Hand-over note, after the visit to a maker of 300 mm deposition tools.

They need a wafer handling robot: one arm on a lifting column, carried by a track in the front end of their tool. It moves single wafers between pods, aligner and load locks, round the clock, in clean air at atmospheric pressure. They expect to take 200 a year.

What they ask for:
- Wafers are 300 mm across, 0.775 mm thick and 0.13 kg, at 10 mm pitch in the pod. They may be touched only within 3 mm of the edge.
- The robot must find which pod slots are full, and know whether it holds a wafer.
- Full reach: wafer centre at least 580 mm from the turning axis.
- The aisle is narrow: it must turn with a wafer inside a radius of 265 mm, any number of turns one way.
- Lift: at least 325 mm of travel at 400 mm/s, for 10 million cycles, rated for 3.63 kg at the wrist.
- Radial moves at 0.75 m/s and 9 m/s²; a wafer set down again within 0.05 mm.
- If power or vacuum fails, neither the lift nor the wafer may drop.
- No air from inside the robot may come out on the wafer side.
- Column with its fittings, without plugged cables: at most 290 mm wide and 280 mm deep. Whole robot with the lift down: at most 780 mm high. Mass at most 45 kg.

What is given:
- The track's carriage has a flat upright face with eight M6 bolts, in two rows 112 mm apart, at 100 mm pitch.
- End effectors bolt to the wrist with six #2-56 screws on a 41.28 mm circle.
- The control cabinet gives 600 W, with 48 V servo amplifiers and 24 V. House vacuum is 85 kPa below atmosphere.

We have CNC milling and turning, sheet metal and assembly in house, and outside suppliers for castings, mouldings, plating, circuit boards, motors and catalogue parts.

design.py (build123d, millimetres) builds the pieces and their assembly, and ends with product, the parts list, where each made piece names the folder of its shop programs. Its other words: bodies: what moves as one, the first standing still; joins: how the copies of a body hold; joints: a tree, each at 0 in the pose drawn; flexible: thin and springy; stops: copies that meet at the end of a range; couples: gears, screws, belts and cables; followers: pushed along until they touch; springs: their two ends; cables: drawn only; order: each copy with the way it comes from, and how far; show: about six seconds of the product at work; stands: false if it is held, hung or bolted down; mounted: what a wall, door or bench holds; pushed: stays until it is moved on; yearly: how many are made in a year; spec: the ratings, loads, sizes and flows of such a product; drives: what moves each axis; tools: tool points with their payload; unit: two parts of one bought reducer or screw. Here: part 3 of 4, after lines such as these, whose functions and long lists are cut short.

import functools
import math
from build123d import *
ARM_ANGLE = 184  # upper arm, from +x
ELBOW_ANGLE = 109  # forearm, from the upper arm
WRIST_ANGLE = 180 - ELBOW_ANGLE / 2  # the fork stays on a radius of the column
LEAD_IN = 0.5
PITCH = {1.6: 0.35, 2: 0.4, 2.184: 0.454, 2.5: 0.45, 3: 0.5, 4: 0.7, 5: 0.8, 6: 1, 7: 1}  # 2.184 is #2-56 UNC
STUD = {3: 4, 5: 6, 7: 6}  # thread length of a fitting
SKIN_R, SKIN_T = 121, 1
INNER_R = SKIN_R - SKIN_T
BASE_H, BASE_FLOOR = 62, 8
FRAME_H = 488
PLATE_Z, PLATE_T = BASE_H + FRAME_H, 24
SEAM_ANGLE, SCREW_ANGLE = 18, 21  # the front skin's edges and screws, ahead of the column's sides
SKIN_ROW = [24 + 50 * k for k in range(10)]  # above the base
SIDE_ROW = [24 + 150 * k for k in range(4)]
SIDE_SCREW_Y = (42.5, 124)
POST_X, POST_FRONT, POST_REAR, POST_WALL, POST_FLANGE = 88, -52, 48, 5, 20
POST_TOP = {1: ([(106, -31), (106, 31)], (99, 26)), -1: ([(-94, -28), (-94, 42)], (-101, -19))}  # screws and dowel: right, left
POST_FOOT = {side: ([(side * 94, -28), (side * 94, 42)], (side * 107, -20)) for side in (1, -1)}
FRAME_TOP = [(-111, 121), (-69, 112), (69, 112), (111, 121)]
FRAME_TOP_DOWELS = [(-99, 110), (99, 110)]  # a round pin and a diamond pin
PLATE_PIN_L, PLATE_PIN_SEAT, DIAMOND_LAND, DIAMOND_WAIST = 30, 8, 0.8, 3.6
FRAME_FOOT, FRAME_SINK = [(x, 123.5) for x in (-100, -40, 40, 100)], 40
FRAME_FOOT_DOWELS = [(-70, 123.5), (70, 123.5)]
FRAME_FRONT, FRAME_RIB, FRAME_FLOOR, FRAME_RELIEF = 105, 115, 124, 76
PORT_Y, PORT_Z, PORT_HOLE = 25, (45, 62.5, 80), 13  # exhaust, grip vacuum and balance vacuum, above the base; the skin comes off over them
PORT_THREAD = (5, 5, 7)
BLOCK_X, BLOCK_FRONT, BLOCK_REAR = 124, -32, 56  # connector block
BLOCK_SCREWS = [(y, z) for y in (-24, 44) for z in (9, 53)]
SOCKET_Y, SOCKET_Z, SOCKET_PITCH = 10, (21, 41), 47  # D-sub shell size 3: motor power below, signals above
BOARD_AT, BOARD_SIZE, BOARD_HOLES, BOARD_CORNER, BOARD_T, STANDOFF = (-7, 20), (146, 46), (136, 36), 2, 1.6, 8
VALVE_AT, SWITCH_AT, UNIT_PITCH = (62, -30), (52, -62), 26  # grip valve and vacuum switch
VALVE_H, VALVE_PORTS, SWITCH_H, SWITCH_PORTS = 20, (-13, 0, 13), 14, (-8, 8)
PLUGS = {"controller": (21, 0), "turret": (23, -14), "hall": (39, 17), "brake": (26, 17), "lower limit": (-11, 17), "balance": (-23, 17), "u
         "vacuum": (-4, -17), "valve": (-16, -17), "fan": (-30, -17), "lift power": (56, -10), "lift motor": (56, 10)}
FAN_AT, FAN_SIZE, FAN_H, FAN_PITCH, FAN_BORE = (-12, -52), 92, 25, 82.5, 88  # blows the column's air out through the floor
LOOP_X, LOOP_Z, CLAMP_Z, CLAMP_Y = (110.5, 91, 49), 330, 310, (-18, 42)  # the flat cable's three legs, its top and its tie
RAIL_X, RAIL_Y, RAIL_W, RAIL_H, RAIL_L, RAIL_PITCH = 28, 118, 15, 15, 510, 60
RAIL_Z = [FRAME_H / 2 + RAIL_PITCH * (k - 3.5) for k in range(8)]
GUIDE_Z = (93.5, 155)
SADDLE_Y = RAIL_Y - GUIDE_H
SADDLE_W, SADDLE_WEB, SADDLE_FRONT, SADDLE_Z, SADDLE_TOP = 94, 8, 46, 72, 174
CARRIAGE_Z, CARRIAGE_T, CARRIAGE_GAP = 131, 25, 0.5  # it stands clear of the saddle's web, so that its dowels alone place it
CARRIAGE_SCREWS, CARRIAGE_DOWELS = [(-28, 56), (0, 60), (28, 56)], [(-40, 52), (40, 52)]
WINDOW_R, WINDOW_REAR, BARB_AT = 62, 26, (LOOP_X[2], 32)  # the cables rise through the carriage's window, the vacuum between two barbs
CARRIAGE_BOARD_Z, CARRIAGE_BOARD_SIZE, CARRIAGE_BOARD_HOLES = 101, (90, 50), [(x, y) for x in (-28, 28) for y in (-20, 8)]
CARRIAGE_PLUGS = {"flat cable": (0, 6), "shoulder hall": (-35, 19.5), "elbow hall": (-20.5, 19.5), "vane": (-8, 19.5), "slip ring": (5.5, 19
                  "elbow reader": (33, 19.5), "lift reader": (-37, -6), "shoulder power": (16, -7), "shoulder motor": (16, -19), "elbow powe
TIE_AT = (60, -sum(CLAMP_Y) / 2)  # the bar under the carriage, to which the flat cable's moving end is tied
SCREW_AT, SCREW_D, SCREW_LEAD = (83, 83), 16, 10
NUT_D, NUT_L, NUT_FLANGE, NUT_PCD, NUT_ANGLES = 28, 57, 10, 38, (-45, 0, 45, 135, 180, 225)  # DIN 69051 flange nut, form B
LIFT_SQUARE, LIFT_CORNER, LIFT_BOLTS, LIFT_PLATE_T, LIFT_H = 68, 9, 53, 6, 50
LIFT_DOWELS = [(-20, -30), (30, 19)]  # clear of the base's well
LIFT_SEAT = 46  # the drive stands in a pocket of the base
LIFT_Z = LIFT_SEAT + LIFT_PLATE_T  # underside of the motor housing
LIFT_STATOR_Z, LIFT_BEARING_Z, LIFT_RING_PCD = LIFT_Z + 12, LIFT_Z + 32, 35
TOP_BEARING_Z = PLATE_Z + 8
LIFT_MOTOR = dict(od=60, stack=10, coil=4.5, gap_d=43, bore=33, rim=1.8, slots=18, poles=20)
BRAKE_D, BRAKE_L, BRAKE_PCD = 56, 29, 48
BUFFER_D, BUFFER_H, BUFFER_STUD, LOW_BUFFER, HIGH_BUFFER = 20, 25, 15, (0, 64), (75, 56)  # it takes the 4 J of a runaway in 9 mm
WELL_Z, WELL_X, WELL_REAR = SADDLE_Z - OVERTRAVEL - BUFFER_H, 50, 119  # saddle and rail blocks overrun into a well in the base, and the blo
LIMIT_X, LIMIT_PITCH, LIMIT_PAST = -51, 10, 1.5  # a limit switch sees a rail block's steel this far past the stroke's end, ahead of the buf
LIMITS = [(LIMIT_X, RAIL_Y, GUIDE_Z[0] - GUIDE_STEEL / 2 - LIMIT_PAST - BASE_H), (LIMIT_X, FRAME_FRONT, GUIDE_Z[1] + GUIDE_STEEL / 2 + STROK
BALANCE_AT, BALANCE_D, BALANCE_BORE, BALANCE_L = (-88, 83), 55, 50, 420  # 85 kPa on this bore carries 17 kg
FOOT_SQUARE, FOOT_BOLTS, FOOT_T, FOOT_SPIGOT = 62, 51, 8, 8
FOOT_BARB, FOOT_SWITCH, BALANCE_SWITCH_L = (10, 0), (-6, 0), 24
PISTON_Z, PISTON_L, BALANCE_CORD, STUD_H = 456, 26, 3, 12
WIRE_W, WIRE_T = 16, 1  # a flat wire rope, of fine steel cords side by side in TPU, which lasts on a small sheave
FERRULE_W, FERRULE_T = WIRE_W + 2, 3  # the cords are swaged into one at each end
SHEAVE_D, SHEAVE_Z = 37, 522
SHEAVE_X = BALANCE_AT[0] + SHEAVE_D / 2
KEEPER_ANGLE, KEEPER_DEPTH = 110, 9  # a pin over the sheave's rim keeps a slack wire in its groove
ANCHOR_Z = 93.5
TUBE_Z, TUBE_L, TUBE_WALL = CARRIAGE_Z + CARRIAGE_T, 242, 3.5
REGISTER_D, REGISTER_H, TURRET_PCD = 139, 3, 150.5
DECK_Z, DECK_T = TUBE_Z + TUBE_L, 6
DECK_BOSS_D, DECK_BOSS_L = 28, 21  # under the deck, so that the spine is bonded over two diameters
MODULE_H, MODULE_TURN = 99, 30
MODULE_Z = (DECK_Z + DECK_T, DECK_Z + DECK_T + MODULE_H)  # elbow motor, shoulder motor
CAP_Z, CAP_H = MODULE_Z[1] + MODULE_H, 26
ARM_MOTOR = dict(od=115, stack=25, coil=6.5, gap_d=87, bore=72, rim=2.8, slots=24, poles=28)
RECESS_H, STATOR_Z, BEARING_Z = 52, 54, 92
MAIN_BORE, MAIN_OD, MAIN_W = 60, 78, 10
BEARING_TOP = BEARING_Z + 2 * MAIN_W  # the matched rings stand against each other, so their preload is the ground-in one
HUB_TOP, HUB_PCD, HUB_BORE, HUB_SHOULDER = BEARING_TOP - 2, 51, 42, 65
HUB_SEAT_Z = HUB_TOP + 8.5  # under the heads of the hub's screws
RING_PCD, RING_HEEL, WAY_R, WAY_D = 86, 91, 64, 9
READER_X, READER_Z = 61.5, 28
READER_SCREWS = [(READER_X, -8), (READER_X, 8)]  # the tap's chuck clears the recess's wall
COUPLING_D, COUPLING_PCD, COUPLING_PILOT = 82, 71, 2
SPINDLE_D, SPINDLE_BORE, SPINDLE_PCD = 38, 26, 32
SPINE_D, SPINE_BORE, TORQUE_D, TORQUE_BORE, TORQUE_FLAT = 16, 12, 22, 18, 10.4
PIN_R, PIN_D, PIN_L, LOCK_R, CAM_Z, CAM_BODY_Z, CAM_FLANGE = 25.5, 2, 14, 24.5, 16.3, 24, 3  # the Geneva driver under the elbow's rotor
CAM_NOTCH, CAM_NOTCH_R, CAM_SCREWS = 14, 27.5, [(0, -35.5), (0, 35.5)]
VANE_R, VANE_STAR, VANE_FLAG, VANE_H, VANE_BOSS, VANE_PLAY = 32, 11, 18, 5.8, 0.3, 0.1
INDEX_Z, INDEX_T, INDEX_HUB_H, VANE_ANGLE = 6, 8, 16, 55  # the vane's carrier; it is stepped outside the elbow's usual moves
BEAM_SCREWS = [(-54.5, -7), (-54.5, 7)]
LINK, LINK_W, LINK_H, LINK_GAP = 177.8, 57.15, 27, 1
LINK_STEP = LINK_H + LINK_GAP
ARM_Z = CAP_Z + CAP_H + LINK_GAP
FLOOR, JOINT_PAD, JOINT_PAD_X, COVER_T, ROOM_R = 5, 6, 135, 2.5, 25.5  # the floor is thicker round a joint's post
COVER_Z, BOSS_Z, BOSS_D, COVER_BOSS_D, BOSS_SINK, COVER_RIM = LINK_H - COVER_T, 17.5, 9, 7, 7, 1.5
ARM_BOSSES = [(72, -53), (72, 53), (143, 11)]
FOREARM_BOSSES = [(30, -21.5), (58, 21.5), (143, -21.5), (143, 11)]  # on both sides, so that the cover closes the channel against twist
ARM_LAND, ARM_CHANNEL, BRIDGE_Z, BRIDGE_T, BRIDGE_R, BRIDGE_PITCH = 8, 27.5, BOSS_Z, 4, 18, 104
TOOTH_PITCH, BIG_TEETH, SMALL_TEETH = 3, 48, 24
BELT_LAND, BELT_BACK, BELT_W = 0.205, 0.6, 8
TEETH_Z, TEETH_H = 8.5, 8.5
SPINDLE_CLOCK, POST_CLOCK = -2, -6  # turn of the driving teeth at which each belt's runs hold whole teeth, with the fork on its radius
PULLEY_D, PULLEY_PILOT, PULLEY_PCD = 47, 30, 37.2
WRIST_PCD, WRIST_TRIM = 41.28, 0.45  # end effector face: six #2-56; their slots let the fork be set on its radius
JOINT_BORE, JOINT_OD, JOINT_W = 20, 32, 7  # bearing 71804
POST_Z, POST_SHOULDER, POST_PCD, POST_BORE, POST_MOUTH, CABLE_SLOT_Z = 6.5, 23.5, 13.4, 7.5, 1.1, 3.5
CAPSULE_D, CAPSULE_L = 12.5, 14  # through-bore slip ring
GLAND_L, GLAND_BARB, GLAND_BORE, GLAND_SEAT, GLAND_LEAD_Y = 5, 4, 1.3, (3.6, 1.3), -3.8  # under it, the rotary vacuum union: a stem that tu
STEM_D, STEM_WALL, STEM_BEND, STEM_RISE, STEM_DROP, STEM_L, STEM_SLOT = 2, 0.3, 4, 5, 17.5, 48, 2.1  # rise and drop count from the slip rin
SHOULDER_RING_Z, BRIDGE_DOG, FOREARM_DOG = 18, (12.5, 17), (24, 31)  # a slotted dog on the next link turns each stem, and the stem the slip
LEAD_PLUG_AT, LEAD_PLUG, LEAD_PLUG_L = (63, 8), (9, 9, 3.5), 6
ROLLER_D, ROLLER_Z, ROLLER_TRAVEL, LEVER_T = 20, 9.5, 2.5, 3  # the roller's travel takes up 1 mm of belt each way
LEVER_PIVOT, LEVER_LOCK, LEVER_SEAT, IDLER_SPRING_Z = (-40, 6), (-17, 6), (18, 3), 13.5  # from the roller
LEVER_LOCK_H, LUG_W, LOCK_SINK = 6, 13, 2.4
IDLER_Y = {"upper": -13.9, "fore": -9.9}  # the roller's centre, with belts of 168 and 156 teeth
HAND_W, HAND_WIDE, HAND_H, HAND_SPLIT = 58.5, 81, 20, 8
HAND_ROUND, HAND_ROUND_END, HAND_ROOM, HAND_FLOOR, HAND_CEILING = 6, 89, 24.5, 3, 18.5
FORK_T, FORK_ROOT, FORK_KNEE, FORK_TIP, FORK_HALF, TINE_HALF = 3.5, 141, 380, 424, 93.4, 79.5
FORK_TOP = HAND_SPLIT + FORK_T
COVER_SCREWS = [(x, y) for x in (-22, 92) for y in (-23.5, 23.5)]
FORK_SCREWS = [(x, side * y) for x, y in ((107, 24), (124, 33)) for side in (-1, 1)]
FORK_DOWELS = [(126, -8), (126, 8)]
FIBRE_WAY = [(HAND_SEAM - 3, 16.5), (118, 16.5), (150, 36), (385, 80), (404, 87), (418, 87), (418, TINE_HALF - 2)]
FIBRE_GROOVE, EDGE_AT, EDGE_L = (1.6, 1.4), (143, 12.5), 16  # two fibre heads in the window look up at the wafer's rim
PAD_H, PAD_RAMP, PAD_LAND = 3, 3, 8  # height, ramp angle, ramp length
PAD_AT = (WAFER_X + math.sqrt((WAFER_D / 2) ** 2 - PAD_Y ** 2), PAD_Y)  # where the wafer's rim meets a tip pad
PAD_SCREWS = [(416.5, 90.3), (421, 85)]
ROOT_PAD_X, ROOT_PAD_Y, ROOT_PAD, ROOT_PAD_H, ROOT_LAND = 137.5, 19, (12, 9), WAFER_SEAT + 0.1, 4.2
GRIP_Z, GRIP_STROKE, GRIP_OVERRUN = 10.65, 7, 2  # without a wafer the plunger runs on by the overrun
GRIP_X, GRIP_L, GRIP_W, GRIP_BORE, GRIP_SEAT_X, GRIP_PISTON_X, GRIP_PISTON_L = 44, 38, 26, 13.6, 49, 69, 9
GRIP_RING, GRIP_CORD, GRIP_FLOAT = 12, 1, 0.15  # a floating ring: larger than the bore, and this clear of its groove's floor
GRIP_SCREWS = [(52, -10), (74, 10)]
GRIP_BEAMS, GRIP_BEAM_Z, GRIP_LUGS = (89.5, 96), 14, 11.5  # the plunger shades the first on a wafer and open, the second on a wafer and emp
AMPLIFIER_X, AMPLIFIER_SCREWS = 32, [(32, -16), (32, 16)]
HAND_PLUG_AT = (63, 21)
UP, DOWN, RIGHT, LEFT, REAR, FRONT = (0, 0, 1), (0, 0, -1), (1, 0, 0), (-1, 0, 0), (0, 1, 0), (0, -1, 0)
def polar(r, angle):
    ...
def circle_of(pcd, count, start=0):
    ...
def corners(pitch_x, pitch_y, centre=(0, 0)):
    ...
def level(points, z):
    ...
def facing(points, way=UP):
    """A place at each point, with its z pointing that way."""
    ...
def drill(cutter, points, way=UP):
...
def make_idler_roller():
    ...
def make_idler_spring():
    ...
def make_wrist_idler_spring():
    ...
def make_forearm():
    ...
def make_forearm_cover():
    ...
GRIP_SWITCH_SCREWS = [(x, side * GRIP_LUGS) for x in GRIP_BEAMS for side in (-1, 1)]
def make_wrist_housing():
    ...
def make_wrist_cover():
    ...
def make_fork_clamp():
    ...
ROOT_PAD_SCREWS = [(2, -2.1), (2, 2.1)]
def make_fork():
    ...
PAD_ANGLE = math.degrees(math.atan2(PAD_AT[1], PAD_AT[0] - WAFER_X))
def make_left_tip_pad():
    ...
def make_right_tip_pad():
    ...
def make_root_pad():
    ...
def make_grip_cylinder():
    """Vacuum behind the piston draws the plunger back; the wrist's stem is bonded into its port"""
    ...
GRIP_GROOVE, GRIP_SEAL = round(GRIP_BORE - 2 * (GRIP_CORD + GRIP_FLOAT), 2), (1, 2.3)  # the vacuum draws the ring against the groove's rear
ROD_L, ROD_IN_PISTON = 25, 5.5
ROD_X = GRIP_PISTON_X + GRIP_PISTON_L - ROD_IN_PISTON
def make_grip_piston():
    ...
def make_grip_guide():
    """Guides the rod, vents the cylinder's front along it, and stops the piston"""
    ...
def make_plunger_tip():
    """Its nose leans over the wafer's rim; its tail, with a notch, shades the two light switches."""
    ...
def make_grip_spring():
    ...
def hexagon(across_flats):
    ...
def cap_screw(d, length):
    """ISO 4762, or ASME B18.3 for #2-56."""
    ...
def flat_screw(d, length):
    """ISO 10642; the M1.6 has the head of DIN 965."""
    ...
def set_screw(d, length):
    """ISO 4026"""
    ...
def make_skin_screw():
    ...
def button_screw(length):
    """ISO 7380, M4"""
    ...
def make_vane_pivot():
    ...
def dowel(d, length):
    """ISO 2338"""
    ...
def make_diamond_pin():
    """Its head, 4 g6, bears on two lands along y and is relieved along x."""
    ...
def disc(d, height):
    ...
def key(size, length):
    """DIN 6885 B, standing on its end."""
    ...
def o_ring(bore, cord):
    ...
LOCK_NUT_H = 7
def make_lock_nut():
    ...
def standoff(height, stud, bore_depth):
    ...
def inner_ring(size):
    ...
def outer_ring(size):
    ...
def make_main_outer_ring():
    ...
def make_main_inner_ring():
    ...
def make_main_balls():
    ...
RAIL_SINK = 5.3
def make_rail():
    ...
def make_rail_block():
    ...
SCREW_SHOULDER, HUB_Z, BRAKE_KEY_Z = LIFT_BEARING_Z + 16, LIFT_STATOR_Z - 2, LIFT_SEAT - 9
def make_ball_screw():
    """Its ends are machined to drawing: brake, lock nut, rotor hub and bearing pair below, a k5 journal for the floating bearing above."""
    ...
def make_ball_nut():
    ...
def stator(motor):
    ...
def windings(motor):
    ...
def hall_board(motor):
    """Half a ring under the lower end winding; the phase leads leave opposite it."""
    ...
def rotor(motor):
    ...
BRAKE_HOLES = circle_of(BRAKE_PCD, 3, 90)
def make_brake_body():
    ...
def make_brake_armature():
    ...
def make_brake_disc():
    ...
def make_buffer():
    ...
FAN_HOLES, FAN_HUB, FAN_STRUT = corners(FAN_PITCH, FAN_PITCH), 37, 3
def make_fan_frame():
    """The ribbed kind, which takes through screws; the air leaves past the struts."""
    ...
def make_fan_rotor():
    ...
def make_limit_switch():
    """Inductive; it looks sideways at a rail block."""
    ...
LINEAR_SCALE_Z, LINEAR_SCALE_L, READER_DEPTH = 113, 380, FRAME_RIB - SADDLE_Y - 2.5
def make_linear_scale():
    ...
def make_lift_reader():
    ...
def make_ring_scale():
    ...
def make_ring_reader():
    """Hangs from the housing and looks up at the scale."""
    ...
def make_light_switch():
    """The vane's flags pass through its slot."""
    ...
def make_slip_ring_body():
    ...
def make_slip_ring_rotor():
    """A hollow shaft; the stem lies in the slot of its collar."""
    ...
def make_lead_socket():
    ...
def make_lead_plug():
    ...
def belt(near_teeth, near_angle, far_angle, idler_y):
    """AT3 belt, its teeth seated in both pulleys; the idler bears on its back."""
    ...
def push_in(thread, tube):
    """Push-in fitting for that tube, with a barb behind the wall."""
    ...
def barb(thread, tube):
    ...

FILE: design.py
def make_balance_switch():
    with BuildPart() as switch:
        build_up(hexagon(10), 0, 5)
        add(turned(profile((0, -STUD[5]), (5, -STUD[5], 0.3), (5, 0), (10, 0), (10, BALANCE_SWITCH_L, 0.5), (0, BALANCE_SWITCH_L))))
    return switch.part


def make_wire_stud():
    with BuildPart() as stud:
        build_up(hexagon(8), 0, 4)
        add(turned(profile((0, -12), (5, -12, LEAD_IN), (5, 0), (0, 0))))
        build_up(panel(-FERRULE_T / 2, FERRULE_T / 2, -FERRULE_W / 2, FERRULE_W / 2, 1), 4, STUD_H)
    return stud.part


WIRE_OFF = -SADDLE_W / 2 - SHEAVE_X - SHEAVE_D / 2  # the wire's distance from the saddle


def make_wire_eye():
    with BuildPart() as eye:
        add(turned(ring(10, 4.2, WIRE_OFF + 2)))
        with BuildSketch(Plane.YZ.offset(4)), Locations((0, WIRE_OFF)):
            RectangleRounded(FERRULE_W, FERRULE_T, 1)
        extrude(amount=12)
    return eye.part


def footed(ports, height):
    """A small valve or switch on two lugs, with its barbs on top."""
    with BuildPart() as unit:
        build_up(panel(-UNIT_PITCH / 2 - 4, UNIT_PITCH / 2 + 4, -6, 6, 2), 0, 3)
        build_up(panel(-9, 9, ports[0] - 4, ports[-1] + 4, 1.5), 0, height)
        build_up(discs(3, [(0, y) for y in ports]), height, height + 5)
        drill(stepped((3.2, 3)), [(side * UNIT_PITCH / 2, 0, 3) for side in (-1, 1)])
    return unit.part


def d_shell(play):
    return rounded((-19.6 + play, 4 - play, 2.5 - play), (-18.2 + play, -4 + play, 2.5 - play), (18.2 - play, -4 + play, 2.5 - play), (19.6 - play, 4 - play, 2.5 - play))


def d_sub():
    """Shell size 3; x runs along it."""
    build_up(panel(-26.5, 26.5, -6.25, 6.25, 1), 0, 1.2)
    build_up(panel(-20.5, 20.5, -5.3, 5.3, 3), -10, 0)
    build_up(d_shell(0), 1.2, 6)
    drill(stepped((3.1, 1.2)), [(side * SOCKET_PITCH / 2, 0, 1.2) for side in (-1, 1)])


def make_socket():
    """Signals: 44 sockets in three rows, so that the motors' cable can't go in."""
    with BuildPart() as socket:
        d_sub()
        drill(stepped((0.8, 4)), [(2.29 * (k - middle), y, 6) for count, middle, y in ((15, 7.25, 1.98), (15, 6.75, 0), (14, 6.25, -1.98)) for k in range(count)])
    return socket.part


def make_power_inlet():
    """Motors: 25 pins in two rows."""
    with BuildPart() as inlet:
        d_sub()
        pocket(d_shell(0.4), 1.2, 6)
        build_up(discs(1, [(2.77 * (k - 6), 1.42) for k in range(13)] + [(2.77 * (k - 5.5), -1.42) for k in range(12)]), 1.2, 5.5)
    return inlet.part


def make_fibre_amplifier():
    with BuildPart() as amplifier:
        build_up(panel(AMPLIFIER_X - 9, AMPLIFIER_X + 9, -21, 21, 2), HAND_FLOOR, HAND_FLOOR + 7)
        drill(stepped((3, 6)), level(AMPLIFIER_SCREWS, HAND_FLOOR), DOWN)
    return amplifier.part


def make_edge_sensor():
    """A flat fibre head that looks up through its lens."""
    with BuildPart() as head:
        build_up(panel(-EDGE_L, 0, -0.75, 0.75, 0.2), 0, FIBRE_GROOVE[1])
        add(disc(2, FORK_T - 0.5))
    return head.part


def make_grip_switch():
    """The plunger's tail runs in its slot."""
    with BuildPart() as switch:
        build_up(panel(-3, 3, -GRIP_LUGS - 3, GRIP_LUGS + 3, 1), 0, 2)
        build_up(panel(-3, 3, -8.5, 8.5, 0.5), 0, GRIP_BEAM_Z + 1 - HAND_FLOOR)
        pocket(panel(-5, 5, -4, 4, 0.5), 4, GRIP_BEAM_Z)
        drill(stepped((2.2, 2)), [(0, side * GRIP_LUGS, 2) for side in (-1, 1)])
    return switch.part


# ---------------------------------------------------------------- places
def spin(angle):
    return Rot(0, 0, angle)


def rise(z):
    return Pos(0, 0, z)


def seats(frames, points, way=UP):
    """Places for fasteners at these points of each frame."""
    return [frame * place for frame in frames for place in facing(points, way)]


def laid(point, along, way):
    return Location(Plane(point, x_dir=along, z_dir=way))


WORLD, COLUMN, PLATE = Location(), rise(BASE_H), rise(PLATE_Z)
SCREW, BALANCE = Pos(*SCREW_AT), Pos(*BALANCE_AT)
BRAKE = SCREW * rise(LIFT_SEAT) * Rot(0, 180, 0)
SHEAVE_AT = laid((SHEAVE_X, FRAME_FRONT - SHEAVE_STAND, SHEAVE_Z), RIGHT, FRONT)
ANCHOR = laid((-SADDLE_W / 2, BALANCE_AT[1], ANCHOR_Z), UP, LEFT)
CABLE_BARS = [laid((POST_X, 0, CLAMP_Z), REAR, LEFT), laid((*TIE_AT, CARRIAGE_Z), REAR, DOWN)]
SWITCHES = [COLUMN * laid(p, UP, FRONT) for p in LIMITS]
SOCKETS = [laid((BLOCK_X, SOCKET_Y, z), REAR, RIGHT) for z in SOCKET_Z]
UNITS = [Pos(*VALVE_AT, BASE_FLOOR), Pos(*SWITCH_AT, BASE_FLOOR)]
BOARD, FAN = Pos(*BOARD_AT, BASE_FLOOR + STANDOFF), Pos(*FAN_AT, BASE_FLOOR)
CARRIAGE_BOARD = laid((0, SADDLE_FRONT - STANDOFF, CARRIAGE_BOARD_Z), RIGHT, FRONT)
PORTS = seats([COLUMN], [(INNER_R, PORT_Y, z) for z in PORT_Z], RIGHT)
ARM = rise(ARM_Z) * spin(ARM_ANGLE)
FOREARM = ARM * Pos(LINK, 0, LINK_STEP) * spin(ELBOW_ANGLE)
HAND = FOREARM * Pos(LINK, 0, LINK_STEP) * spin(WRIST_ANGLE)
MODULES = [rise(MODULE_Z[0]), rise(MODULE_Z[1]) * spin(MODULE_TURN)]
HUBS = [rise(MODULE_Z[0]) * spin(ARM_ANGLE + ELBOW_ANGLE + SPINDLE_CLOCK), rise(MODULE_Z[1]) * spin(ARM_ANGLE + 30)]
COUPLING_AT, PULLEY_AT = rise(MODULE_Z[1]) * spin(ARM_ANGLE), ARM * spin(ELBOW_ANGLE + SPINDLE_CLOCK)
CARRIER = rise(MODULE_Z[0] + INDEX_Z) * spin(ARM_ANGLE + VANE_ANGLE)
VANE = CARRIER * Pos(VANE_R, 0, INDEX_T + VANE_BOSS)
POSTS = [ARM * Pos(LINK, 0), FOREARM * Pos(LINK, 0)]
PULLEYS = [FOREARM * rise(-LINK_STEP), HAND * rise(-LINK_STEP)]
IDLERS = [link * Pos(LINK / 2, IDLER_Y[name]) * spin(180) for link, name in ((ARM, "upper"), (FOREARM, "fore"))]
IDLER_SPRINGS = seats(IDLERS, [(*LEVER_SEAT, IDLER_SPRING_Z)], REAR)
CAPSULES = [rise(ARM_Z + SHOULDER_RING_Z), POSTS[0] * rise(ELBOW_POST_TOP), POSTS[1] * rise(WRIST_POST_TOP)]
STEMS = [ARM * rise(SHOULDER_RING_Z), FOREARM * rise(ELBOW_POST_TOP - LINK_STEP), HAND * rise(WRIST_POST_TOP - LINK_STEP)]  # each turns with the next link
LEAD_PLUGS = [link * Pos(*LEAD_PLUG_AT, FLOOR) for link in (ARM, FOREARM)] + [HAND * laid((HAND_PLUG_AT[0], HAND_PLUG_AT[1] + LEAD_PLUG[2] / 2, HAND_FLOOR + LEAD_PLUG[1] / 2), RIGHT, FRONT)]
TIP_PADS = [HAND * Pos(PAD_AT[0], side * PAD_AT[1], FORK_TOP) * spin(side * PAD_ANGLE) for side in (1, -1)]
ROOT_PADS = [HAND * Pos(ROOT_PAD_X, side * ROOT_PAD_Y, FORK_TOP) for side in (1, -1)]
GRIP = HAND * laid((0, 0, GRIP_Z), REAR, RIGHT)  # z runs along the plunger
MAIN_BEARINGS = [module * rise(z) for module in MODULES for z in (BEARING_Z, BEARING_TOP - MAIN_W)]
JOINT_BEARINGS = [post * rise(z) for post in POSTS for z in (TEETH_Z, TEETH_Z + JOINT_W)]
IDLER_BEARINGS = [idler * rise(z) for idler in IDLERS for z in (ROLLER_Z, ROLLER_Z + BELT_W / 2)]
SCREW_BEARINGS = [SCREW * rise(z) for z in (LIFT_BEARING_Z, LIFT_BEARING_Z + 8)]
FRONT_SKIN_SCREWS = [p for angle in (SCREW_ANGLE, 180 - SCREW_ANGLE) for p in seats([COLUMN], [on_skin(angle, SKIN_R, z) for z in SKIN_ROW], on_skin(angle, 1, 0))]
SIDE_SKIN_SCREWS = [p for side in (1, -1) for p in seats([COLUMN], [(side * SKIN_R, y, z) for y in SIDE_SCREW_Y for z in SIDE_ROW], (side, 0, 0))]
BOARD_HOLE_PLACES = seats([BOARD], level(corners(*BOARD_HOLES), 0)) + seats([CARRIAGE_BOARD], level(CARRIAGE_BOARD_HOLES, 0))

PAD_SCREW_PLACES = seats([HAND], [(x, side * y, FORK_TOP + PAD_H) for side in (1, -1) for x, y in PAD_SCREWS]) + seats(ROOT_PADS, level(ROOT_PAD_SCREWS, ROOT_PAD_H))

if __name__ == "__main__":
    rail, rail_block, buffer, limit_switch, port = make_rail(), make_rail_block(), make_buffer(), make_limit_switch(), push_in(PORT_THREAD[0], 4)
    skin_screw, jack_post, board_post = make_skin_screw(), standoff(4.8, 5, 3.5), standoff(STANDOFF, 6, 6)
    motor_housing, rotor_hub, bearing_ring = make_motor_housing(), make_rotor_hub(), make_main_bearing_ring()
    arm_stator, arm_windings, arm_hall_board, arm_rotor = stator(ARM_MOTOR), windings(ARM_MOTOR), hall_board(ARM_MOTOR), rotor(ARM_MOTOR)
    main_outer, main_inner, main_balls, ring_scale, ring_reader = make_main_outer_ring(), make_main_inner_ring(), make_main_balls(), make_ring_scale(), make_ring_reader()
    joint_pulley, pulley_ring, idler_lever, idler_roller = make_joint_pulley(), make_pulley_ring(), make_idler_lever(), make_idler_roller()
    gland, stem, lead_socket, lead_plug, edge_sensor, grip_switch = make_union_gland(), make_union_stem(), make_lead_socket(), make_lead_plug(), make_edge_sensor(), make_grip_switch()
    slip_ring_body, slip_ring_rotor, root_pad, cable_bar = make_slip_ring_body(), make_slip_ring_rotor(), make_root_pad(), make_cable_bar()
    assembly = Compound(children=[
        WORLD * make_base(),  # Base-1
        WORLD * make_connector_block(),  # Connector block-1
        *[p * flat_screw(3, 12) for p in facing([(BLOCK_X, y, z) for y, z in BLOCK_SCREWS], RIGHT)],  # Block screw
        SOCKETS[0] * make_power_inlet(),  # Power inlet-1
        SOCKETS[1] * make_socket(),  # Socket-1
        *[p * jack_post for p in seats(SOCKETS, [(side * SOCKET_PITCH / 2, 0, 1.2) for side in (-1, 1)])],  # Jack post
        *[p * rise(-STANDOFF) * board_post for p in BOARD_HOLE_PLACES],  # Standoff
        BOARD * make_interconnect_board(),  # Interconnect board-1
        CARRIAGE_BOARD * make_carriage_board(),  # Carriage board-1
        *[p * rise(BOARD_T) * cap_screw(3, 6) for p in BOARD_HOLE_PLACES],  # Board screw
        FAN * make_fan_frame(),  # Fan frame-1
        FAN * make_fan_rotor(),  # Fan rotor-1
        *[p * cap_screw(4, 30) for p in seats([FAN], level(FAN_HOLES, FAN_H))],  # Fan screw
        UNITS[0] * footed(VALVE_PORTS, VALVE_H),  # Grip valve-1
        UNITS[1] * footed(SWITCH_PORTS, SWITCH_H),  # Vacuum switch-1
        *[p * cap_screw(3, 8) for p in seats(UNITS, [(side * UNIT_PITCH / 2, 0, 3) for side in (-1, 1)])],  # Valve screw
        *[p * dowel(4, 12) for p in facing(level(FRAME_FOOT_DOWELS + [POST_FOOT[1][1], POST_FOOT[-1][1]], BASE_H - 6))],  # Base dowel
        COLUMN * make_frame(),  # Frame-1
        *[p * cap_screw(5, 35) for p in facing(level(FRAME_FOOT, FRAME_SINK), DOWN)],  # Frame screw
        COLUMN * make_right_post(),  # Right post-1
        COLUMN * make_left_post(),  # Left post-1
        *[p * cap_screw(4, 20) for p in facing(level(POST_FOOT[1][0] + POST_FOOT[-1][0], BASE_H - 12), DOWN)],  # Post foot screw
        *[p * cable_bar for p in CABLE_BARS],  # Cable bar
        *[p * cap_screw(3, 8) for p in seats(CABLE_BARS, [(y, 0, 2) for y in CLAMP_Y])],  # Cable bar screw
        PLATE * make_top_plate(),  # Top plate-1
        *[p * dowel(4, PLATE_PIN_L) for p in seats([PLATE], level([FRAME_TOP_DOWELS[0], POST_TOP[1][1], POST_TOP[-1][1]], -PLATE_PIN_SEAT))],  # Plate dowel
        PLATE * Pos(*FRAME_TOP_DOWELS[1], -PLATE_PIN_SEAT) * make_diamond_pin(),  # Diamond pin-1
        *[p * cap_screw(5, 25) for p in seats([PLATE], level(FRAME_TOP, PLATE_T - 10))],  # Plate screw
        *[p * cap_screw(4, 20) for p in seats([PLATE], level(POST_TOP[1][0] + POST_TOP[-1][0], PLATE_T - 12))],  # Post top screw
        COLUMN * make_front_skin(),  # Front skin-1
        COLUMN * make_right_skin(),  # Right skin-1
        COLUMN * make_left_skin(),  # Left skin-1
        *[p * skin_screw for p in FRONT_SKIN_SCREWS + SIDE_SKIN_SCREWS],  # Skin screw
        *[p * port for p in PORTS[:2]],  # Port
        PORTS[2] * push_in(PORT_THREAD[2], 6),  # Balance port-1
        *[laid((side * RAIL_X, RAIL_Y, BASE_H + FRAME_H / 2), UP, FRONT) * rail for side in (-1, 1)],  # Rail
        *[p * cap_screw(4, 16) for p in seats([COLUMN], [(side * RAIL_X, RAIL_Y - RAIL_H + RAIL_SINK, z) for side in (-1, 1) for z in RAIL_Z], FRONT)],  # Rail screw
        *[laid((side * RAIL_X, RAIL_Y, z), UP, FRONT) * rail_block for side in (-1, 1) for z in GUIDE_Z],  # Rail block
        *[p * buffer for p in facing([(*LOW_BUFFER, WELL_Z)]) + facing([(*HIGH_BUFFER, PLATE_Z)], DOWN)],  # Buffer
        *[p * limit_switch for p in SWITCHES],  # Limit switch
        *[p * cap_screw(3, 12) for p in seats(SWITCHES, [(side * LIMIT_PITCH / 2, 0, 6) for side in (-1, 1)])],  # Limit switch screw
        Pos(0, FRAME_RIB, LINEAR_SCALE_Z) * make_linear_scale(),  # Lift scale-1
        WORLD * make_lift_reader(),  # Lift reader-1
        *[p * cap_screw(3, 20) for p in facing([(x, SADDLE_Y + 15, z) for x, z in LIFT_READER_SCREWS], REAR)],  # Lift reader screw
        *[p * dowel(4, 18) for p in seats([SCREW], level(LIFT_DOWELS, LIFT_SEAT - 6))],  # Lift dowel
        SCREW * rise(LIFT_SEAT) * make_brake_plate(),  # Brake plate-1
        BRAKE * make_brake_body(),  # Brake body-1
        BRAKE * make_brake_armature(),  # Brake armature-1
        BRAKE * make_brake_disc(),  # Brake disc-1
        *[p * cap_screw(3, 35) for p in seats([BRAKE], level(BRAKE_HOLES, BRAKE_L))],  # Brake screw
        SCREW * rise(LIFT_Z) * make_lift_housing(),  # Lift housing-1
        *[p * cap_screw(5, 30) for p in seats([SCREW], level(corners(LIFT_BOLTS, LIFT_BOLTS), LIFT_SEAT - 12), DOWN)],  # Lift housing screw
        *[p * outer_ring(7001) for p in SCREW_BEARINGS],  # Screw bearing outer
        *[p * inner_ring(7001) for p in SCREW_BEARINGS],  # Screw bearing inner
        SCREW * rise(LIFT_BEARING_Z - 2) * make_lift_bearing_ring(),  # Lift bearing ring-1
        *[p * cap_screw(3, 8) for p in seats([SCREW], level(circle_of(LIFT_RING_PCD, 4, 45), LIFT_BEARING_Z - 2), DOWN)],  # Lift ring screw
        SCREW * rise(LIFT_STATOR_Z) * stator(LIFT_MOTOR),  # Lift stator-1
        SCREW * rise(LIFT_STATOR_Z) * windings(LIFT_MOTOR),  # Lift windings-1
        SCREW * rise(LIFT_STATOR_Z) * hall_board(LIFT_MOTOR),  # Lift Hall board-1
        SCREW * rise(LIFT_STATOR_Z) * rotor(LIFT_MOTOR),  # Lift rotor-1
        SCREW * rise(HUB_Z) * make_lift_rotor_hub(),  # Lift rotor hub-1
        SCREW * make_ball_screw(),  # Ball screw-1
        SCREW * Pos(5.6, 0, HUB_Z + 3) * key(3, 16),  # Hub key-1
        SCREW * Pos(0, 3.9, BRAKE_KEY_Z) * key(2, 8),  # Brake key-1
        SCREW * rise(HUB_Z - LOCK_NUT_H) * make_lock_nut(),  # Lock nut-1
        SCREW * rise(TOP_BEARING_Z) * outer_ring(6000),  # Top bearing outer-1
        SCREW * rise(TOP_BEARING_Z) * inner_ring(6000),  # Top bearing inner-1
        SCREW * rise(CARRIAGE_Z - NUT_FLANGE) * make_ball_nut(),  # Ball nut-1
        *[p * cap_screw(5, 25) for p in seats([SCREW], level(NUT_HOLES, CARRIAGE_Z - NUT_FLANGE), DOWN)],  # Nut screw
        BALANCE * COLUMN * make_balance_foot(),  # Balance foot-1
        BALANCE * laid((*FOOT_BARB, BASE_H), RIGHT, DOWN) * barb(7, 4.5),  # Balance barb-1
        BALANCE * laid((*FOOT_SWITCH, BASE_H), RIGHT, DOWN) * make_balance_switch(),  # Balance switch-1
        *[p * cap_screw(4, 16) for p in seats([BALANCE], level(corners(FOOT_BOLTS, FOOT_BOLTS), BASE_H + FOOT_T))],  # Balance screw
        BALANCE * rise(BASE_H + FOOT_T) * make_balance_tube(),  # Balance tube-1
        BALANCE * rise(PISTON_Z) * make_balance_piston(),  # Balance piston-1
        BALANCE * rise(PISTON_Z + PISTON_SEAL_Z) * o_ring(PISTON_GROOVE, BALANCE_CORD),  # Balance seal-1
        BALANCE * rise(PISTON_Z + PISTON_L) * make_wire_stud(),  # Wire stud-1
        SHEAVE_AT * rise(-SHEAVE_STAND) * make_sheave_post(),  # Sheave post-1
        SHEAVE_AT * make_sheave(),  # Sheave-1
        SHEAVE_AT * outer_ring(608),  # Sheave bearing outer-1
        SHEAVE_AT * inner_ring(608),  # Sheave bearing inner-1
        SHEAVE_AT * rise(7) * turned(ring(10, 5.3, 1, edge=0.05)),  # Sheave washer-1
        SHEAVE_AT * rise(8) * cap_screw(5, 35),  # Sheave screw-1
        laid(keeper_at(FRAME_FRONT + KEEPER_DEPTH), RIGHT, FRONT) * dowel(3, 35),  # Keeper pin-1
        ANCHOR * make_wire_eye(),  # Wire eye-1
        ANCHOR * rise(WIRE_OFF + 2) * cap_screw(4, 12),  # Wire eye screw-1
        WORLD * make_saddle(),  # Saddle-1
        *[p * cap_screw(4, 8) for p in facing([(x, SADDLE_Y - 3.5, z) for x, z in GUIDE_SCREWS], FRONT)],  # Saddle screw
        *[p * dowel(4, 12) for p in facing(level(CARRIAGE_DOWELS, CARRIAGE_Z - 6))],  # Carriage dowel
        rise(CARRIAGE_Z) * make_carriage(),  # Carriage-1
        laid((*BARB_AT, CARRIAGE_Z), RIGHT, DOWN) * barb(5, 2.5),  # Carriage barb-1
        Pos(*BARB_AT, TUBE_Z + REGISTER_H) * barb(3, 2),  # Grip barb-1
        *[p * cap_screw(6, 25) for p in facing(level(CARRIAGE_SCREWS, TUBE_Z + REGISTER_H - 13))],  # Carriage screw
        rise(TUBE_Z) * make_turret_tube(),  # Turret tube-1
        *[p * cap_screw(4, 20) for p in facing(level(circle_of(TURRET_PCD, 6), CARRIAGE_Z + 14), DOWN)],  # Turret screw
        rise(DECK_Z) * make_spine_deck(),  # Spine deck-1
        rise(DECK_Z - DECK_BOSS_L) * make_spine(),  # Spine-1
        MODULES[0] * make_light_switch(),  # Light switch-1
        *[p * cap_screw(3, 8) for p in seats(MODULES[:1], level(BEAM_SCREWS, REGISTER_H + 3))],  # Light switch screw
        CARRIER * make_vane_carrier(),  # Vane carrier-1
        CARRIER * outer_ring(6802),  # Spine bearing outer-1
        CARRIER * inner_ring(6802),  # Spine bearing inner-1
        VANE * make_index_vane(),  # Index vane-1
        VANE * make_vane_pivot(),  # Vane pivot-1
        rise(TORQUE_Z) * spin(ARM_ANGLE) * make_torque_tube(),  # Torque tube-1
        *[p * motor_housing for p in MODULES],  # Motor housing
        *[p * cap_screw(4, 25) for p in seats(MODULES[:1], level(circle_of(TURRET_PCD, 6), MODULE_FOOT))],  # Deck screw
        *[p * cap_screw(4, 20) for p in seats([MODULES[1], rise(CAP_Z)], level(circle_of(TURRET_PCD, 6), MODULE_FOOT))],  # Housing screw
        *[p * main_outer for p in MAIN_BEARINGS],  # Main bearing outer
        *[p * main_balls for p in MAIN_BEARINGS],  # Main bearing balls
        *[p * main_inner for p in MAIN_BEARINGS],  # Main bearing inner
        *[p * rise(BEARING_Z - 2) * bearing_ring for p in MODULES],  # Main bearing ring
        *[p * cap_screw(3, 8) for p in seats(MODULES, level(circle_of(RING_PCD, 6), BEARING_Z - 2), DOWN)],  # Main ring screw
        *[p * rise(STATOR_Z) * arm_stator for p in MODULES],  # Arm stator
        *[p * rise(STATOR_Z) * arm_windings for p in MODULES],  # Arm windings
        *[p * rise(STATOR_Z) * arm_hall_board for p in MODULES],  # Arm Hall board
        *[p * rise(STATOR_Z) * arm_rotor for p in HUBS],  # Arm rotor
        *[p * rotor_hub for p in HUBS],  # Rotor hub
        *[p * ring_scale for p in HUBS],  # Ring scale
        *[p * ring_reader for p in MODULES],  # Ring reader
        *[p * cap_screw(3, 30) for p in seats(MODULES, level(READER_SCREWS, READER_Z), DOWN)],  # Ring reader screw
        HUBS[0] * make_index_cam(),  # Index cam-1
        *[p * cap_screw(3, 8) for p in seats(HUBS[:1], level(CAM_SCREWS, HUB_FACE - CAM_FLANGE), DOWN)],  # Cam screw
        HUBS[0] * Pos(PIN_R, 0, CAM_Z) * dowel(PIN_D, PIN_L),  # Index pin-1
        HUBS[0] * make_spindle(),  # Spindle-1
        COUPLING_AT * make_arm_coupling(),  # Arm coupling-1
        *[p * cap_screw(4, 16) for p in seats(HUBS, level(circle_of(HUB_PCD, 6), HUB_SEAT_Z))],  # Hub screw
        COUPLING_AT * Pos(*COUPLING_DOWEL, COUPLING_TOP - 7) * dowel(4, 12),  # Coupling dowel-1
        rise(CAP_Z) * make_turret_cap(),  # Turret cap-1
        ARM * make_upper_arm(),  # Upper arm-1
        ARM * rise(COUPLING_PILOT) * outer_ring(6709),  # Steady bearing outer-1
        ARM * rise(COUPLING_PILOT) * inner_ring(6709),  # Steady bearing inner-1
        *[p * cap_screw(4, 16) for p in seats([ARM], level(circle_of(COUPLING_PCD, 6), ARM_LAND))],  # Arm screw
        PULLEY_AT * make_shoulder_pulley(),  # Shoulder pulley-1
        *[p * cap_screw(3, 12) for p in seats([PULLEY_AT], level(circle_of(SPINDLE_PCD, 6), TEETH_TOP - 3.5))],  # Shoulder pulley screw
        ARM * rise(BRIDGE_Z) * make_bridge(),  # Bridge-1
        *[p * flat_screw(3, 10) for p in seats([ARM], [(0, side * BRIDGE_PITCH / 2, BRIDGE_Z + BRIDGE_T) for side in (-1, 1)])],  # Bridge screw
        ARM * laid((TORQUE_FLAT + 5, 0, BRIDGE_Z + BRIDGE_T / 2), UP, RIGHT) * set_screw(2, 5),  # Bridge set screw-1
        *[p * slip_ring_body for p in CAPSULES],  # Slip ring body
        *[p * slip_ring_rotor for p in STEMS],  # Slip ring rotor
        *[p * rise(-UNION_L) * gland for p in CAPSULES],  # Union gland
        *[p * rise(-CAPSULE_L - GLAND_SEAT[1] / 2) * o_ring(STEM_D, 1) for p in CAPSULES],  # Union seal
        *[p * stem for p in STEMS],  # Union stem
        *[p * lead_socket for p in LEAD_PLUGS],  # Lead socket
        *[p * lead_plug for p in LEAD_PLUGS],  # Lead plug
        POSTS[0] * make_elbow_post(),  # Elbow post-1
        POSTS[1] * make_wrist_post(),  # Wrist post-1
        *[p * flat_screw(3, 12) for p in seats(POSTS, level(circle_of(POST_PCD, 3), 0), DOWN)],  # Post screw
        *[p * inner_ring(71804) for p in JOINT_BEARINGS],  # Joint bearing inner
        *[p * outer_ring(71804) for p in JOINT_BEARINGS],  # Joint bearing outer
        *[p * joint_pulley for p in PULLEYS],  # Joint pulley
        *[p * rise(TEETH_Z - 2) * pulley_ring for p in PULLEYS],  # Pulley ring
        *[p * flat_screw(2, 6) for p in seats(PULLEYS, level(circle_of(PULLEY_PCD, 4, 15), TEETH_Z - 2), DOWN)],  # Pulley ring screw
        *[p * dowel(2.5, 6) for p in seats(PULLEYS, level([PULLEY_DOWEL], LINK_STEP - 3.5))],  # Pulley dowel
        ARM * belt(BIG_TEETH, ELBOW_ANGLE + SPINDLE_CLOCK, ELBOW_ANGLE, IDLER_Y["upper"]),  # Elbow belt-1
        FOREARM * belt(SMALL_TEETH, POST_CLOCK - ELBOW_ANGLE, WRIST_ANGLE, IDLER_Y["fore"]),  # Wrist belt-1
        *[p * idler_lever for p in IDLERS],  # Idler lever
        *[p * dowel(4, 8) for p in seats(IDLERS, level([LEVER_PIVOT], 0))],  # Idler pivot pin
        *[p * button_screw(8) for p in seats(IDLERS, level([LEVER_LOCK], LOCK_SINK), DOWN)],  # Idler lock screw
        IDLER_SPRINGS[0] * make_idler_spring(),  # Idler spring-1
        IDLER_SPRINGS[1] * make_wrist_idler_spring(),  # Wrist idler spring-1
        *[p * inner_ring(604) for p in IDLER_BEARINGS],  # Idler bearing inner
        *[p * outer_ring(604) for p in IDLER_BEARINGS],  # Idler bearing outer
        *[p * rise(ROLLER_Z) * idler_roller for p in IDLERS],  # Idler roller
        *[p * rise(ROLLER_Z + BELT_W) * cap_screw(4, 12) for p in IDLERS],  # Idler axle screw
        ARM * make_upper_arm_cover(),  # Upper arm cover-1
        FOREARM * make_forearm(),  # Forearm-1
        *[p * cap_screw(3, 10) for p in seats([FOREARM], level(circle_of(PULLEY_PCD, 6), FLOOR))],  # Forearm screw
        FOREARM * make_forearm_cover(),  # Forearm cover-1
        *[p * cap_screw(3, 16) for p in seats([ARM], level(ARM_BOSSES, BOSS_SINK), DOWN) + seats([FOREARM], level(FOREARM_BOSSES, BOSS_SINK), DOWN)],  # Link cover screw
        HAND * make_wrist_housing(),  # Wrist housing-1
        *[p * cap_screw(2.184, 7.94) for p in seats([HAND], level(circle_of(WRIST_PCD, 6, 30), HAND_FLOOR))],  # Wrist screw
        HAND * make_wrist_cover(),  # Wrist cover-1
        *[p * cap_screw(2, 12) for p in seats([HAND], level(COVER_SCREWS, 2.2), DOWN)],  # Wrist cover screw
        HAND * rise(HAND_SPLIT) * make_fork(),  # Fork-1
        *[HAND * Pos(EDGE_AT[0], side * EDGE_AT[1], HAND_SPLIT) * edge_sensor for side in (1, -1)],  # Edge sensor
        HAND * make_fork_clamp(),  # Fork clamp-1
        *[p * dowel(3, 14) for p in seats([HAND], level(FORK_DOWELS, 1))],  # Fork dowel
        *[p * cap_screw(3, 12) for p in seats([HAND], level(FORK_SCREWS, 4.5), DOWN)],  # Fork screw
        TIP_PADS[0] * make_left_tip_pad(),  # Left tip pad-1
        TIP_PADS[1] * make_right_tip_pad(),  # Right tip pad-1
        *[p * root_pad for p in ROOT_PADS],  # Root pad
        *[p * flat_screw(1.6, 5) for p in PAD_SCREW_PLACES],  # Pad screw
        HAND * make_grip_cylinder(),  # Grip cylinder-1
        HAND * make_fibre_amplifier(),  # Fibre amplifier-1
        *[p * flat_screw(3, 8) for p in seats([HAND], level(GRIP_SCREWS + AMPLIFIER_SCREWS, 0), DOWN)],  # Gripper screw
        *[HAND * Pos(x, 0, HAND_FLOOR) * grip_switch for x in GRIP_BEAMS],  # Grip switch
        *[p * cap_screw(2, 5) for p in seats([HAND], level(GRIP_SWITCH_SCREWS, HAND_FLOOR + 2))],  # Grip switch screw
        GRIP * rise(GRIP_SEAT_X) * make_grip_spring(),  # Grip spring-1
        GRIP * rise(GRIP_PISTON_X) * make_grip_piston(),  # Grip piston-1
        GRIP * rise(GRIP_PISTON_X + GRIP_SEAL[0] + GRIP_CORD / 2) * o_ring(GRIP_RING, GRIP_CORD),  # Grip seal-1
        GRIP * rise(ROD_X) * dowel(3, ROD_L),  # Grip rod-1
        GRIP * rise(GRIP_PISTON_X + GRIP_PISTON_L) * make_grip_guide(),  # Grip guide-1
        HAND * make_plunger_tip(),  # Plunger tip-1
    ])


# ---------------------------------------------------------------- product
ALU, STAINLESS, SHEET, ACETAL = "aluminium 6061-T6", "stainless steel 303", "stainless steel 304", "acetal (POM)"
BLACK, BRIGHT, BRUSHED, PEEK = "#17171a anodised aluminium", "satin aluminium", "brushed stainless steel", "#c4b092 plastic"


def made(material, finish, *names):
    return {name: {"folder": name.lower().replace(" ", "_"), "material": material, "finish": finish} for name in names}


def standard(bought, *names, **more):
    return {name: {"bought": bought, **more} for name in names}


def unit(bought, material, finish, grams, *threads):
    return {"bought": bought, "material": material, "finish": finish, "grams": grams, **({"threads": list(threads)} if threads else {})}

def thread(male, d, z0, z1, at=(0, 0), pitch=None):
    return {"male": male, "d": d, "pitch": pitch or PITCH[d], "from": [*at, z0], "to": [*at, z1]}


def motor_parts(name, bought, stack, copper, magnets):
    return {f"{name} stator": unit(bought, "laminated silicon steel", "steel", stack), f"{name} windings": unit(bought, "copper, potted", "copper", copper),
            f"{name} Hall board": unit(bought, "glass-epoxy board", "green", 4), f"{name} rotor": unit(bought, "steel ring with neodymium magnets", "nickel", magnets)}


def copies(name, last, first=1):
    return [f"{name}-{k}" for k in range(first, last + 1)]


def each(k, *names):
    return [f"{name}-{k}" for name in names]


def share(k, count, *names):
    """The k-th set of that many copies."""
    return [copy for name in names for copy in copies(name, k * count, (k - 1) * count + 1)]


def point(frame, *p):
    return [round(v, 3) for v in (frame * Pos(*p)).position]


def heading(frame, way):
    return [round(v, 5) for v in (frame * Pos(way)).position - frame.position]


def put(names, way=UP, travel=40):
    return {"put": names, "from": list(way), "travel": travel}


def group(name, steps, way=UP, travel=60):
    return [{"group": name, "steps": steps}, put([f"@{name}"], way, travel)]


def hinge(name, on, frame, moves=None, **more):
    return {"name": name, "type": "hinge", "on": on, "moves": moves or name, "at": point(frame, 0, 0, 0), "axis": heading(frame, UP), **more}


def run(body, frame, radius, *points):
    """A cable's way in one body: straights, joined by bends of that radius."""
    points = [Vector(p) for p in points]
    ways = [(b - a).normalized() for a, b in zip(points, points[1:])]
    marks = [(points[0], ways[0])]
    for corner, before, after in zip(points[1:], ways, ways[1:]):
        reach = radius * math.tan(math.radians(before.get_angle(after)) / 2)
        if (corner - before * reach - marks[-1][0]).dot(before) > 0.2:
            marks.append((corner - before * reach, before))
        marks.append((corner + after * reach, after))
    if (points[-1] - marks[-1][0]).dot(ways[-1]) > 0.2:
        marks.append((points[-1], ways[-1]))
    return [[body, point(frame, *p), heading(frame, way)] for p, way in marks]


def cable(d, finish, *runs):
    return {"d": d, "finish": finish, "through": [mark for marks in runs for mark in marks]}


def fixed(d, finish, *points):
    return cable(d, finish, run("column", WORLD, 3 * d, *points))


def plug(name, height, along=0):
    """Straight up from a plug on the board."""
    x, y = BOARD_AT[0] + PLUGS[name][0] + along, BOARD_AT[1] + PLUGS[name][1]
    return (x, y, BASE_FLOOR + STANDOFF + BOARD_T + 8), (x, y, height)


def valve_port(k, height):
    x, y = VALVE_AT[0], VALVE_AT[1] + VALVE_PORTS[k]
    return (x, y, height), (x, y, BASE_FLOOR + VALVE_H + 5)


def switch_port(k, height):
    x, y = SWITCH_AT[0], SWITCH_AT[1] + SWITCH_PORTS[k]
    return (x, y, height), (x, y, BASE_FLOOR + SWITCH_H + 5)


def from_port(k, d, x, *points):
    """From a port's barb down the duct into the base."""
    z = BASE_H + PORT_Z[k]
    return fixed(d, TUBE, (INNER_R - 12, PORT_Y, z), (x, PORT_Y, z), (x, PORT_Y, points[0][2]), *points)


def rolling(d, finish, y, start, end):
    """One lane of the flat cable: from the base up the right post, through the rolling loop, and on to the carriage."""
    bend = CARRIAGE_Z - 32
    return cable(d, finish, run("column", WORLD, 9.7, *start, (LOOP_X[0], y, LOOP_Z), (LOOP_X[1], y, LOOP_Z), (LOOP_X[1], y, CLAMP_Z)),
                 run("carriage", WORLD, 20, *[(x, y, z) for x, z in ((LOOP_X[1], bend + 20), (LOOP_X[1], bend), (LOOP_X[2], bend), (LOOP_X[2], bend + 20))]),
                 run("carriage", WORLD, 3 * d, (LOOP_X[2], y, bend + 20), *end)[1:])


def carriage_plug(name, y):
    """Straight out from a plug on the carriage's board."""
    x, z = CARRIAGE_PLUGS[name][0], CARRIAGE_BOARD_Z + CARRIAGE_PLUGS[name][1]
    return (x, SADDLE_FRONT - STANDOFF - BOARD_T - 8, z), (x, y, z)


def lane(d, finish, y, name, *start):
    """It rises past its tie, turns down in the carriage's window, and ends at the board."""
    socket, (x, _, z) = carriage_plug(name, y)
    return rolling(d, finish, y, [*start, (LOOP_X[0], y, BASE_H + 4)], [(LOOP_X[2], y, CARRIAGE_Z + 12), (x, y, CARRIAGE_Z + 12), (x, y, z), socket])


def motor_lane(y, name):
    return lane(3, LEAD, y, name, (BLOCK_X - 10, y, SOCKET_Z[0]), (96, y, SOCKET_Z[0]), (96, y, 42))


def climb(d, finish, start, *points):
    """From the carriage up the turret tube to points (radius, angle, height in the lower motor)."""
    r, angle, _ = points[0]
    return cable(d, finish, run("carriage", WORLD, 3 * d, *start, (*start[-1][:2], TUBE_Z + 44), *[(*polar(r, angle), MODULE_Z[0] + z) for r, angle, z in ((r, angle, -60), *points)]))


def turret_lead(name, *points):
    return climb(2, SIGNAL, carriage_plug(name, WINDOW_REAR - 5), *points)


def link_lines(body, frame, k, top):
    """From a stem and a slip ring between the belt's runs, and under the next pulley into its post; the lead has a plug on the way, and the tube pulls off the stem."""
    stem_z, (x, y), slot = (STEMS[k].position - frame.position).Z + STEM_RISE, LEAD_PLUG_AT, JOINT_PAD_X + 1
    gland, low = top - UNION_L, FLOOR + 2.2
    return [cable(2.5, TUBE, run(body, frame, 7.5, (STEM_L, 0, stem_z), (STEM_L + 8, 0, stem_z), (80, y + 3.5, 19), (102, y + 3.5, low), (116, y + 3.5, low), (slot - 6, 1.25, low), (slot + 6, 1.25, 4.8),
                                 (LINK + 1.8, 1.25, 4.8), (LINK, 0, gland - GLAND_BARB))),
            cable(2, LEAD, run(body, frame, 6, (3, 3.3, stem_z), (10, 5, stem_z), (28, y, stem_z), (x - LEAD_PLUG_L - 6, y, low), (x - LEAD_PLUG_L, y, low))),
            cable(2, LEAD, run(body, frame, 6, (x + LEAD_PLUG[0], y, low), (112, y, low), (slot - 8, -1.3, low), (slot + 6, -1.3, 4.6), (LINK + 1, -1.3, 4.6), (LINK, -2.6, gland - GLAND_BARB),
                               (LINK, GLAND_LEAD_Y, gland - 1), (LINK, GLAND_LEAD_Y, top - CAPSULE_L)))]


def hand_wire(z, *points):
    """From the socket beside the grip cylinder."""
    x, y = HAND_PLUG_AT
    return cable(1.2, LEAD, run("hand", HAND, 3.6, (x + LEAD_PLUG[0], y, z), (x + LEAD_PLUG[0] + 5, y, z), *points))


def fibres(side):
    """The mapping beam's fibre, and an edge sensor's."""
    (x, y), *way, (tip, _) = FIBRE_WAY
    z, front = HAND_SPLIT + FIBRE_GROOVE[1] / 2, AMPLIFIER_X + 9
    return [cable(1, LEAD, run("hand", HAND, 6, (front, side * y, z), (x, side * y, z), *[(u, side * v, z) for u, v in way], (tip, side * TINE_HALF, z))),
            cable(1, LEAD, run("hand", HAND, 6, *[(u, side * v, z) for u, v in ((front, y - 2), (x - 9, y - 2), (x, EDGE_AT[1]), (EDGE_AT[0] - EDGE_L, EDGE_AT[1]))]))]


def union_steps(k):
    return [*group(f"gland {k}", [put(each(k, "Union gland")), put(each(k, "Union seal"), UP, 5)], UP, 30), put(each(k, "Slip ring body", "Slip ring rotor"), UP, 20)]


def module_steps(k):
    bearing = lambda n: each(n, "Main bearing outer", "Main bearing balls", "Main bearing inner")
    cam = [*group("cam", [put(["Index cam-1"]), put(["Index pin-1"], DOWN, 15)], DOWN, 20), put(copies("Cam screw", 2), DOWN, 30)]
    output = [put(["Spindle-1"], UP, 20)] if k == 1 else group("coupling", [put(["Arm coupling-1"]), put(["Coupling dowel-1"], UP, 20)], UP, 20)
    return group(f"motor {k}", [
        put(each(k, "Motor housing")), put(bearing(2 * k), DOWN, 130), put(bearing(2 * k - 1), DOWN, 120),
        put(each(k, "Main bearing ring"), DOWN, 100), put(share(k, 6, "Main ring screw"), DOWN, 110), put(each(k, "Arm stator", "Arm windings", "Arm Hall board"), DOWN, 100),
        *group(f"rotor {k}", [put(each(k, "Rotor hub")), put(each(k, "Arm rotor"), UP, 70), put(each(k, "Ring scale"), DOWN, 20)] + cam * (k == 1), DOWN, 130),
        put(each(k, "Ring reader"), DOWN, 60), put(share(k, 2, "Ring reader screw"), DOWN, 60),
        *output, put(share(k, 6, "Hub screw"), UP, 130)], UP, 260)


def link_steps(k, link, post, belt_name, spring):
    """The belt can't pass between the pulley's flange and the link's wall, so the two go in together."""
    bearing = lambda name, n: each(n, f"{name} bearing outer", f"{name} bearing inner")
    return group(f"link {k}", [
        put([link]), *[put(bearing("Steady", 1), DOWN, 15)] * (k == 1), put(each(k, "Idler pivot pin"), UP, 30), put(each(k, "Lead socket", "Lead plug"), UP, 30),
        *group(f"idler {k}", [
            put(each(k, "Idler lever")), *group(f"roller {k}", [put(each(k, "Idler roller")), put(bearing("Idler", 2 * k - 1), UP, 15), put(bearing("Idler", 2 * k), UP, 10)], UP, 15),
            put(each(k, "Idler axle screw"), UP, 20), put([spring], heading(IDLERS[k - 1], REAR), 10)], UP, 30),
        put(each(k, "Idler lock screw"), DOWN, 15),  # it is drawn up when the belt lies on both pulleys
        *group(f"joint {k}", [
            put(each(k, "Joint pulley")), put(bearing("Joint", 2 * k), DOWN, 25), put(bearing("Joint", 2 * k - 1), DOWN, 20), put(each(k, "Pulley ring"), DOWN, 10),
            put(share(k, 4, "Pulley ring screw"), DOWN, 15), put(each(k, "Pulley dowel"), UP, 10), put([post], UP, 35), *union_steps(k + 1),
            {"put": [belt_name], "in_place": "wound"}], UP, 30),  # it is endless, and is looped over the pulley
        put(share(k, 3, "Post screw"), DOWN, 15)], UP, 30)


RAIL_15 = f"profile rail and carriage 15, standard, {RAIL_L} long, 11.4 kN"
BALL_SCREW = "ball screw and nut 16 x 10, preloaded, ends machined, 10.8 kN"
MATCHED = "of a preloaded back-to-back pair, width over the pair +0/-0.1"
PAIRED = f"angular contact ball bearing, {MATCHED},"
MAIN_BEARING = f"thin section bearing 71812, 60 x 78 x 10, angular contact, {MATCHED}, 11.4 kN"
SPRING_BRAKE = "spring-applied brake 1 N m, 24 V, bore 8, 56 x 29"
SLIP_RING = "hollow-shaft capsule slip ring 12.5 x 14, bore 2, 6 ways 24 V 1 A"
LEAD_CONNECTOR = "wire-to-wire connector, 6 ways at 1.25, keyed and latched, 1 A"
AXIAL_FAN = "axial fan 92 x 92 x 25, ribbed frame, 24 V 3 W, 87 m3/h"
AT3 = "timing belt AT3, 8 wide, slit to +0/-0.2, steel cords, 460 N, endless,"
FLAT_WIRE = f"flat wire rope, {WIRE_W} wide, {WIRE_T} thick, steel cords of 0.3 in TPU, 500 N"
FORWARD, BACKWARD = heading(HAND, RIGHT), heading(HAND, LEFT)
GLAND_Z = ARM_Z + SHOULDER_RING_Z - UNION_L - MODULE_Z[0]
LEAD, SIGNAL, TUBE = "black rubber", "grey plastic", "#3a7bd5 plastic"
UNION, STEM = ("Slip ring body", "Union gland", "Union seal"), ("Slip ring rotor", "Union stem", "Lead socket", "Lead plug")
IDLER, UNION_SEATS = ("Idler lever", "Idler pivot pin", "Idler lock screw", "Idler axle screw"), each(1, "Spine", "Elbow post", "Wrist post")
SWING, REACH, CREEP = -148.5, -105.5, 0.5

product = {
    "name": "Track robot for 300 mm wafers",
    "yearly": 200,
    "pieces": {
        **made(ALU, BLACK, "Base", "Connector block", "Frame", "Right post", "Left post", "Top plate", "Lift housing", "Saddle", "Carriage", "Turret tube", "Spine deck",
               "Motor housing", "Turret cap", "Upper arm", "Upper arm cover", "Forearm", "Forearm cover"),
        **made(ALU, BRIGHT, "Wrist housing", "Wrist cover", "Fork clamp"),
        **made(ALU, "aluminium", "Lift rotor hub", "Balance foot", "Balance tube", "Sheave", "Vane carrier", "Rotor hub", "Spindle", "Arm coupling", "Bridge", "Shoulder pulley",
               "Joint pulley", "Pulley ring", "Idler roller", "Grip cylinder", "Index cam", "Torque tube"),
        **made(ALU, "#b3a287 anodised aluminium", "Fork"),
        **made(SHEET, BRUSHED, "Front skin", "Right skin", "Left skin", "Cable bar"),
        **made("stainless spring steel 301", "stainless steel", "Lift bearing ring", "Main bearing ring"),
        **made(STAINLESS, "stainless steel", "Sheave post", "Spine", "Elbow post", "Wrist post", "Idler lever"),
        **made("brass C360", "brass", "Union gland"),
        **made(ACETAL, "black plastic", "Index vane"),
        **made("steel C45", "blackened steel", "Brake plate"),
        **made(ACETAL, PEEK, "Left tip pad", "Right tip pad", "Root pad", "Plunger tip"),
        **made(ACETAL, "white plastic", "Balance piston", "Grip piston", "Grip guide"),
        **made(SHEET, "stainless steel", "Idler spring", "Wrist idler spring", "Grip spring", "Union stem"),
        **made("FR4", "green", "Interconnect board", "Carriage board"),
        **standard("ISO4762 M2x5", "Grip switch screw"),
        **standard("ISO4762 M2x12", "Wrist cover screw"),
        **standard("ISO4762 M3x6", "Board screw"),
        **standard("ISO4762 M3x8", "Valve screw", "Cable bar screw", "Lift ring screw", "Light switch screw", "Main ring screw", "Cam screw"),
        **standard("ISO4762 M3x10", "Forearm screw"),
        **standard("ISO4762 M3x12", "Limit switch screw", "Shoulder pulley screw", "Fork screw"),
        **standard("ISO4762 M3x16", "Link cover screw"),
        **standard("ISO4762 M3x20", "Lift reader screw"),
        **standard("ISO4762 M3x30", "Ring reader screw"),
        **standard("ISO4762 M3x35", "Brake screw"),
        **standard("ISO4762 M4x8", "Saddle screw"),
        **standard("ISO4762 M4x12", "Wire eye screw", "Idler axle screw"),
        **standard("ISO4762 M4x16", "Rail screw", "Balance screw", "Hub screw", "Arm screw"),
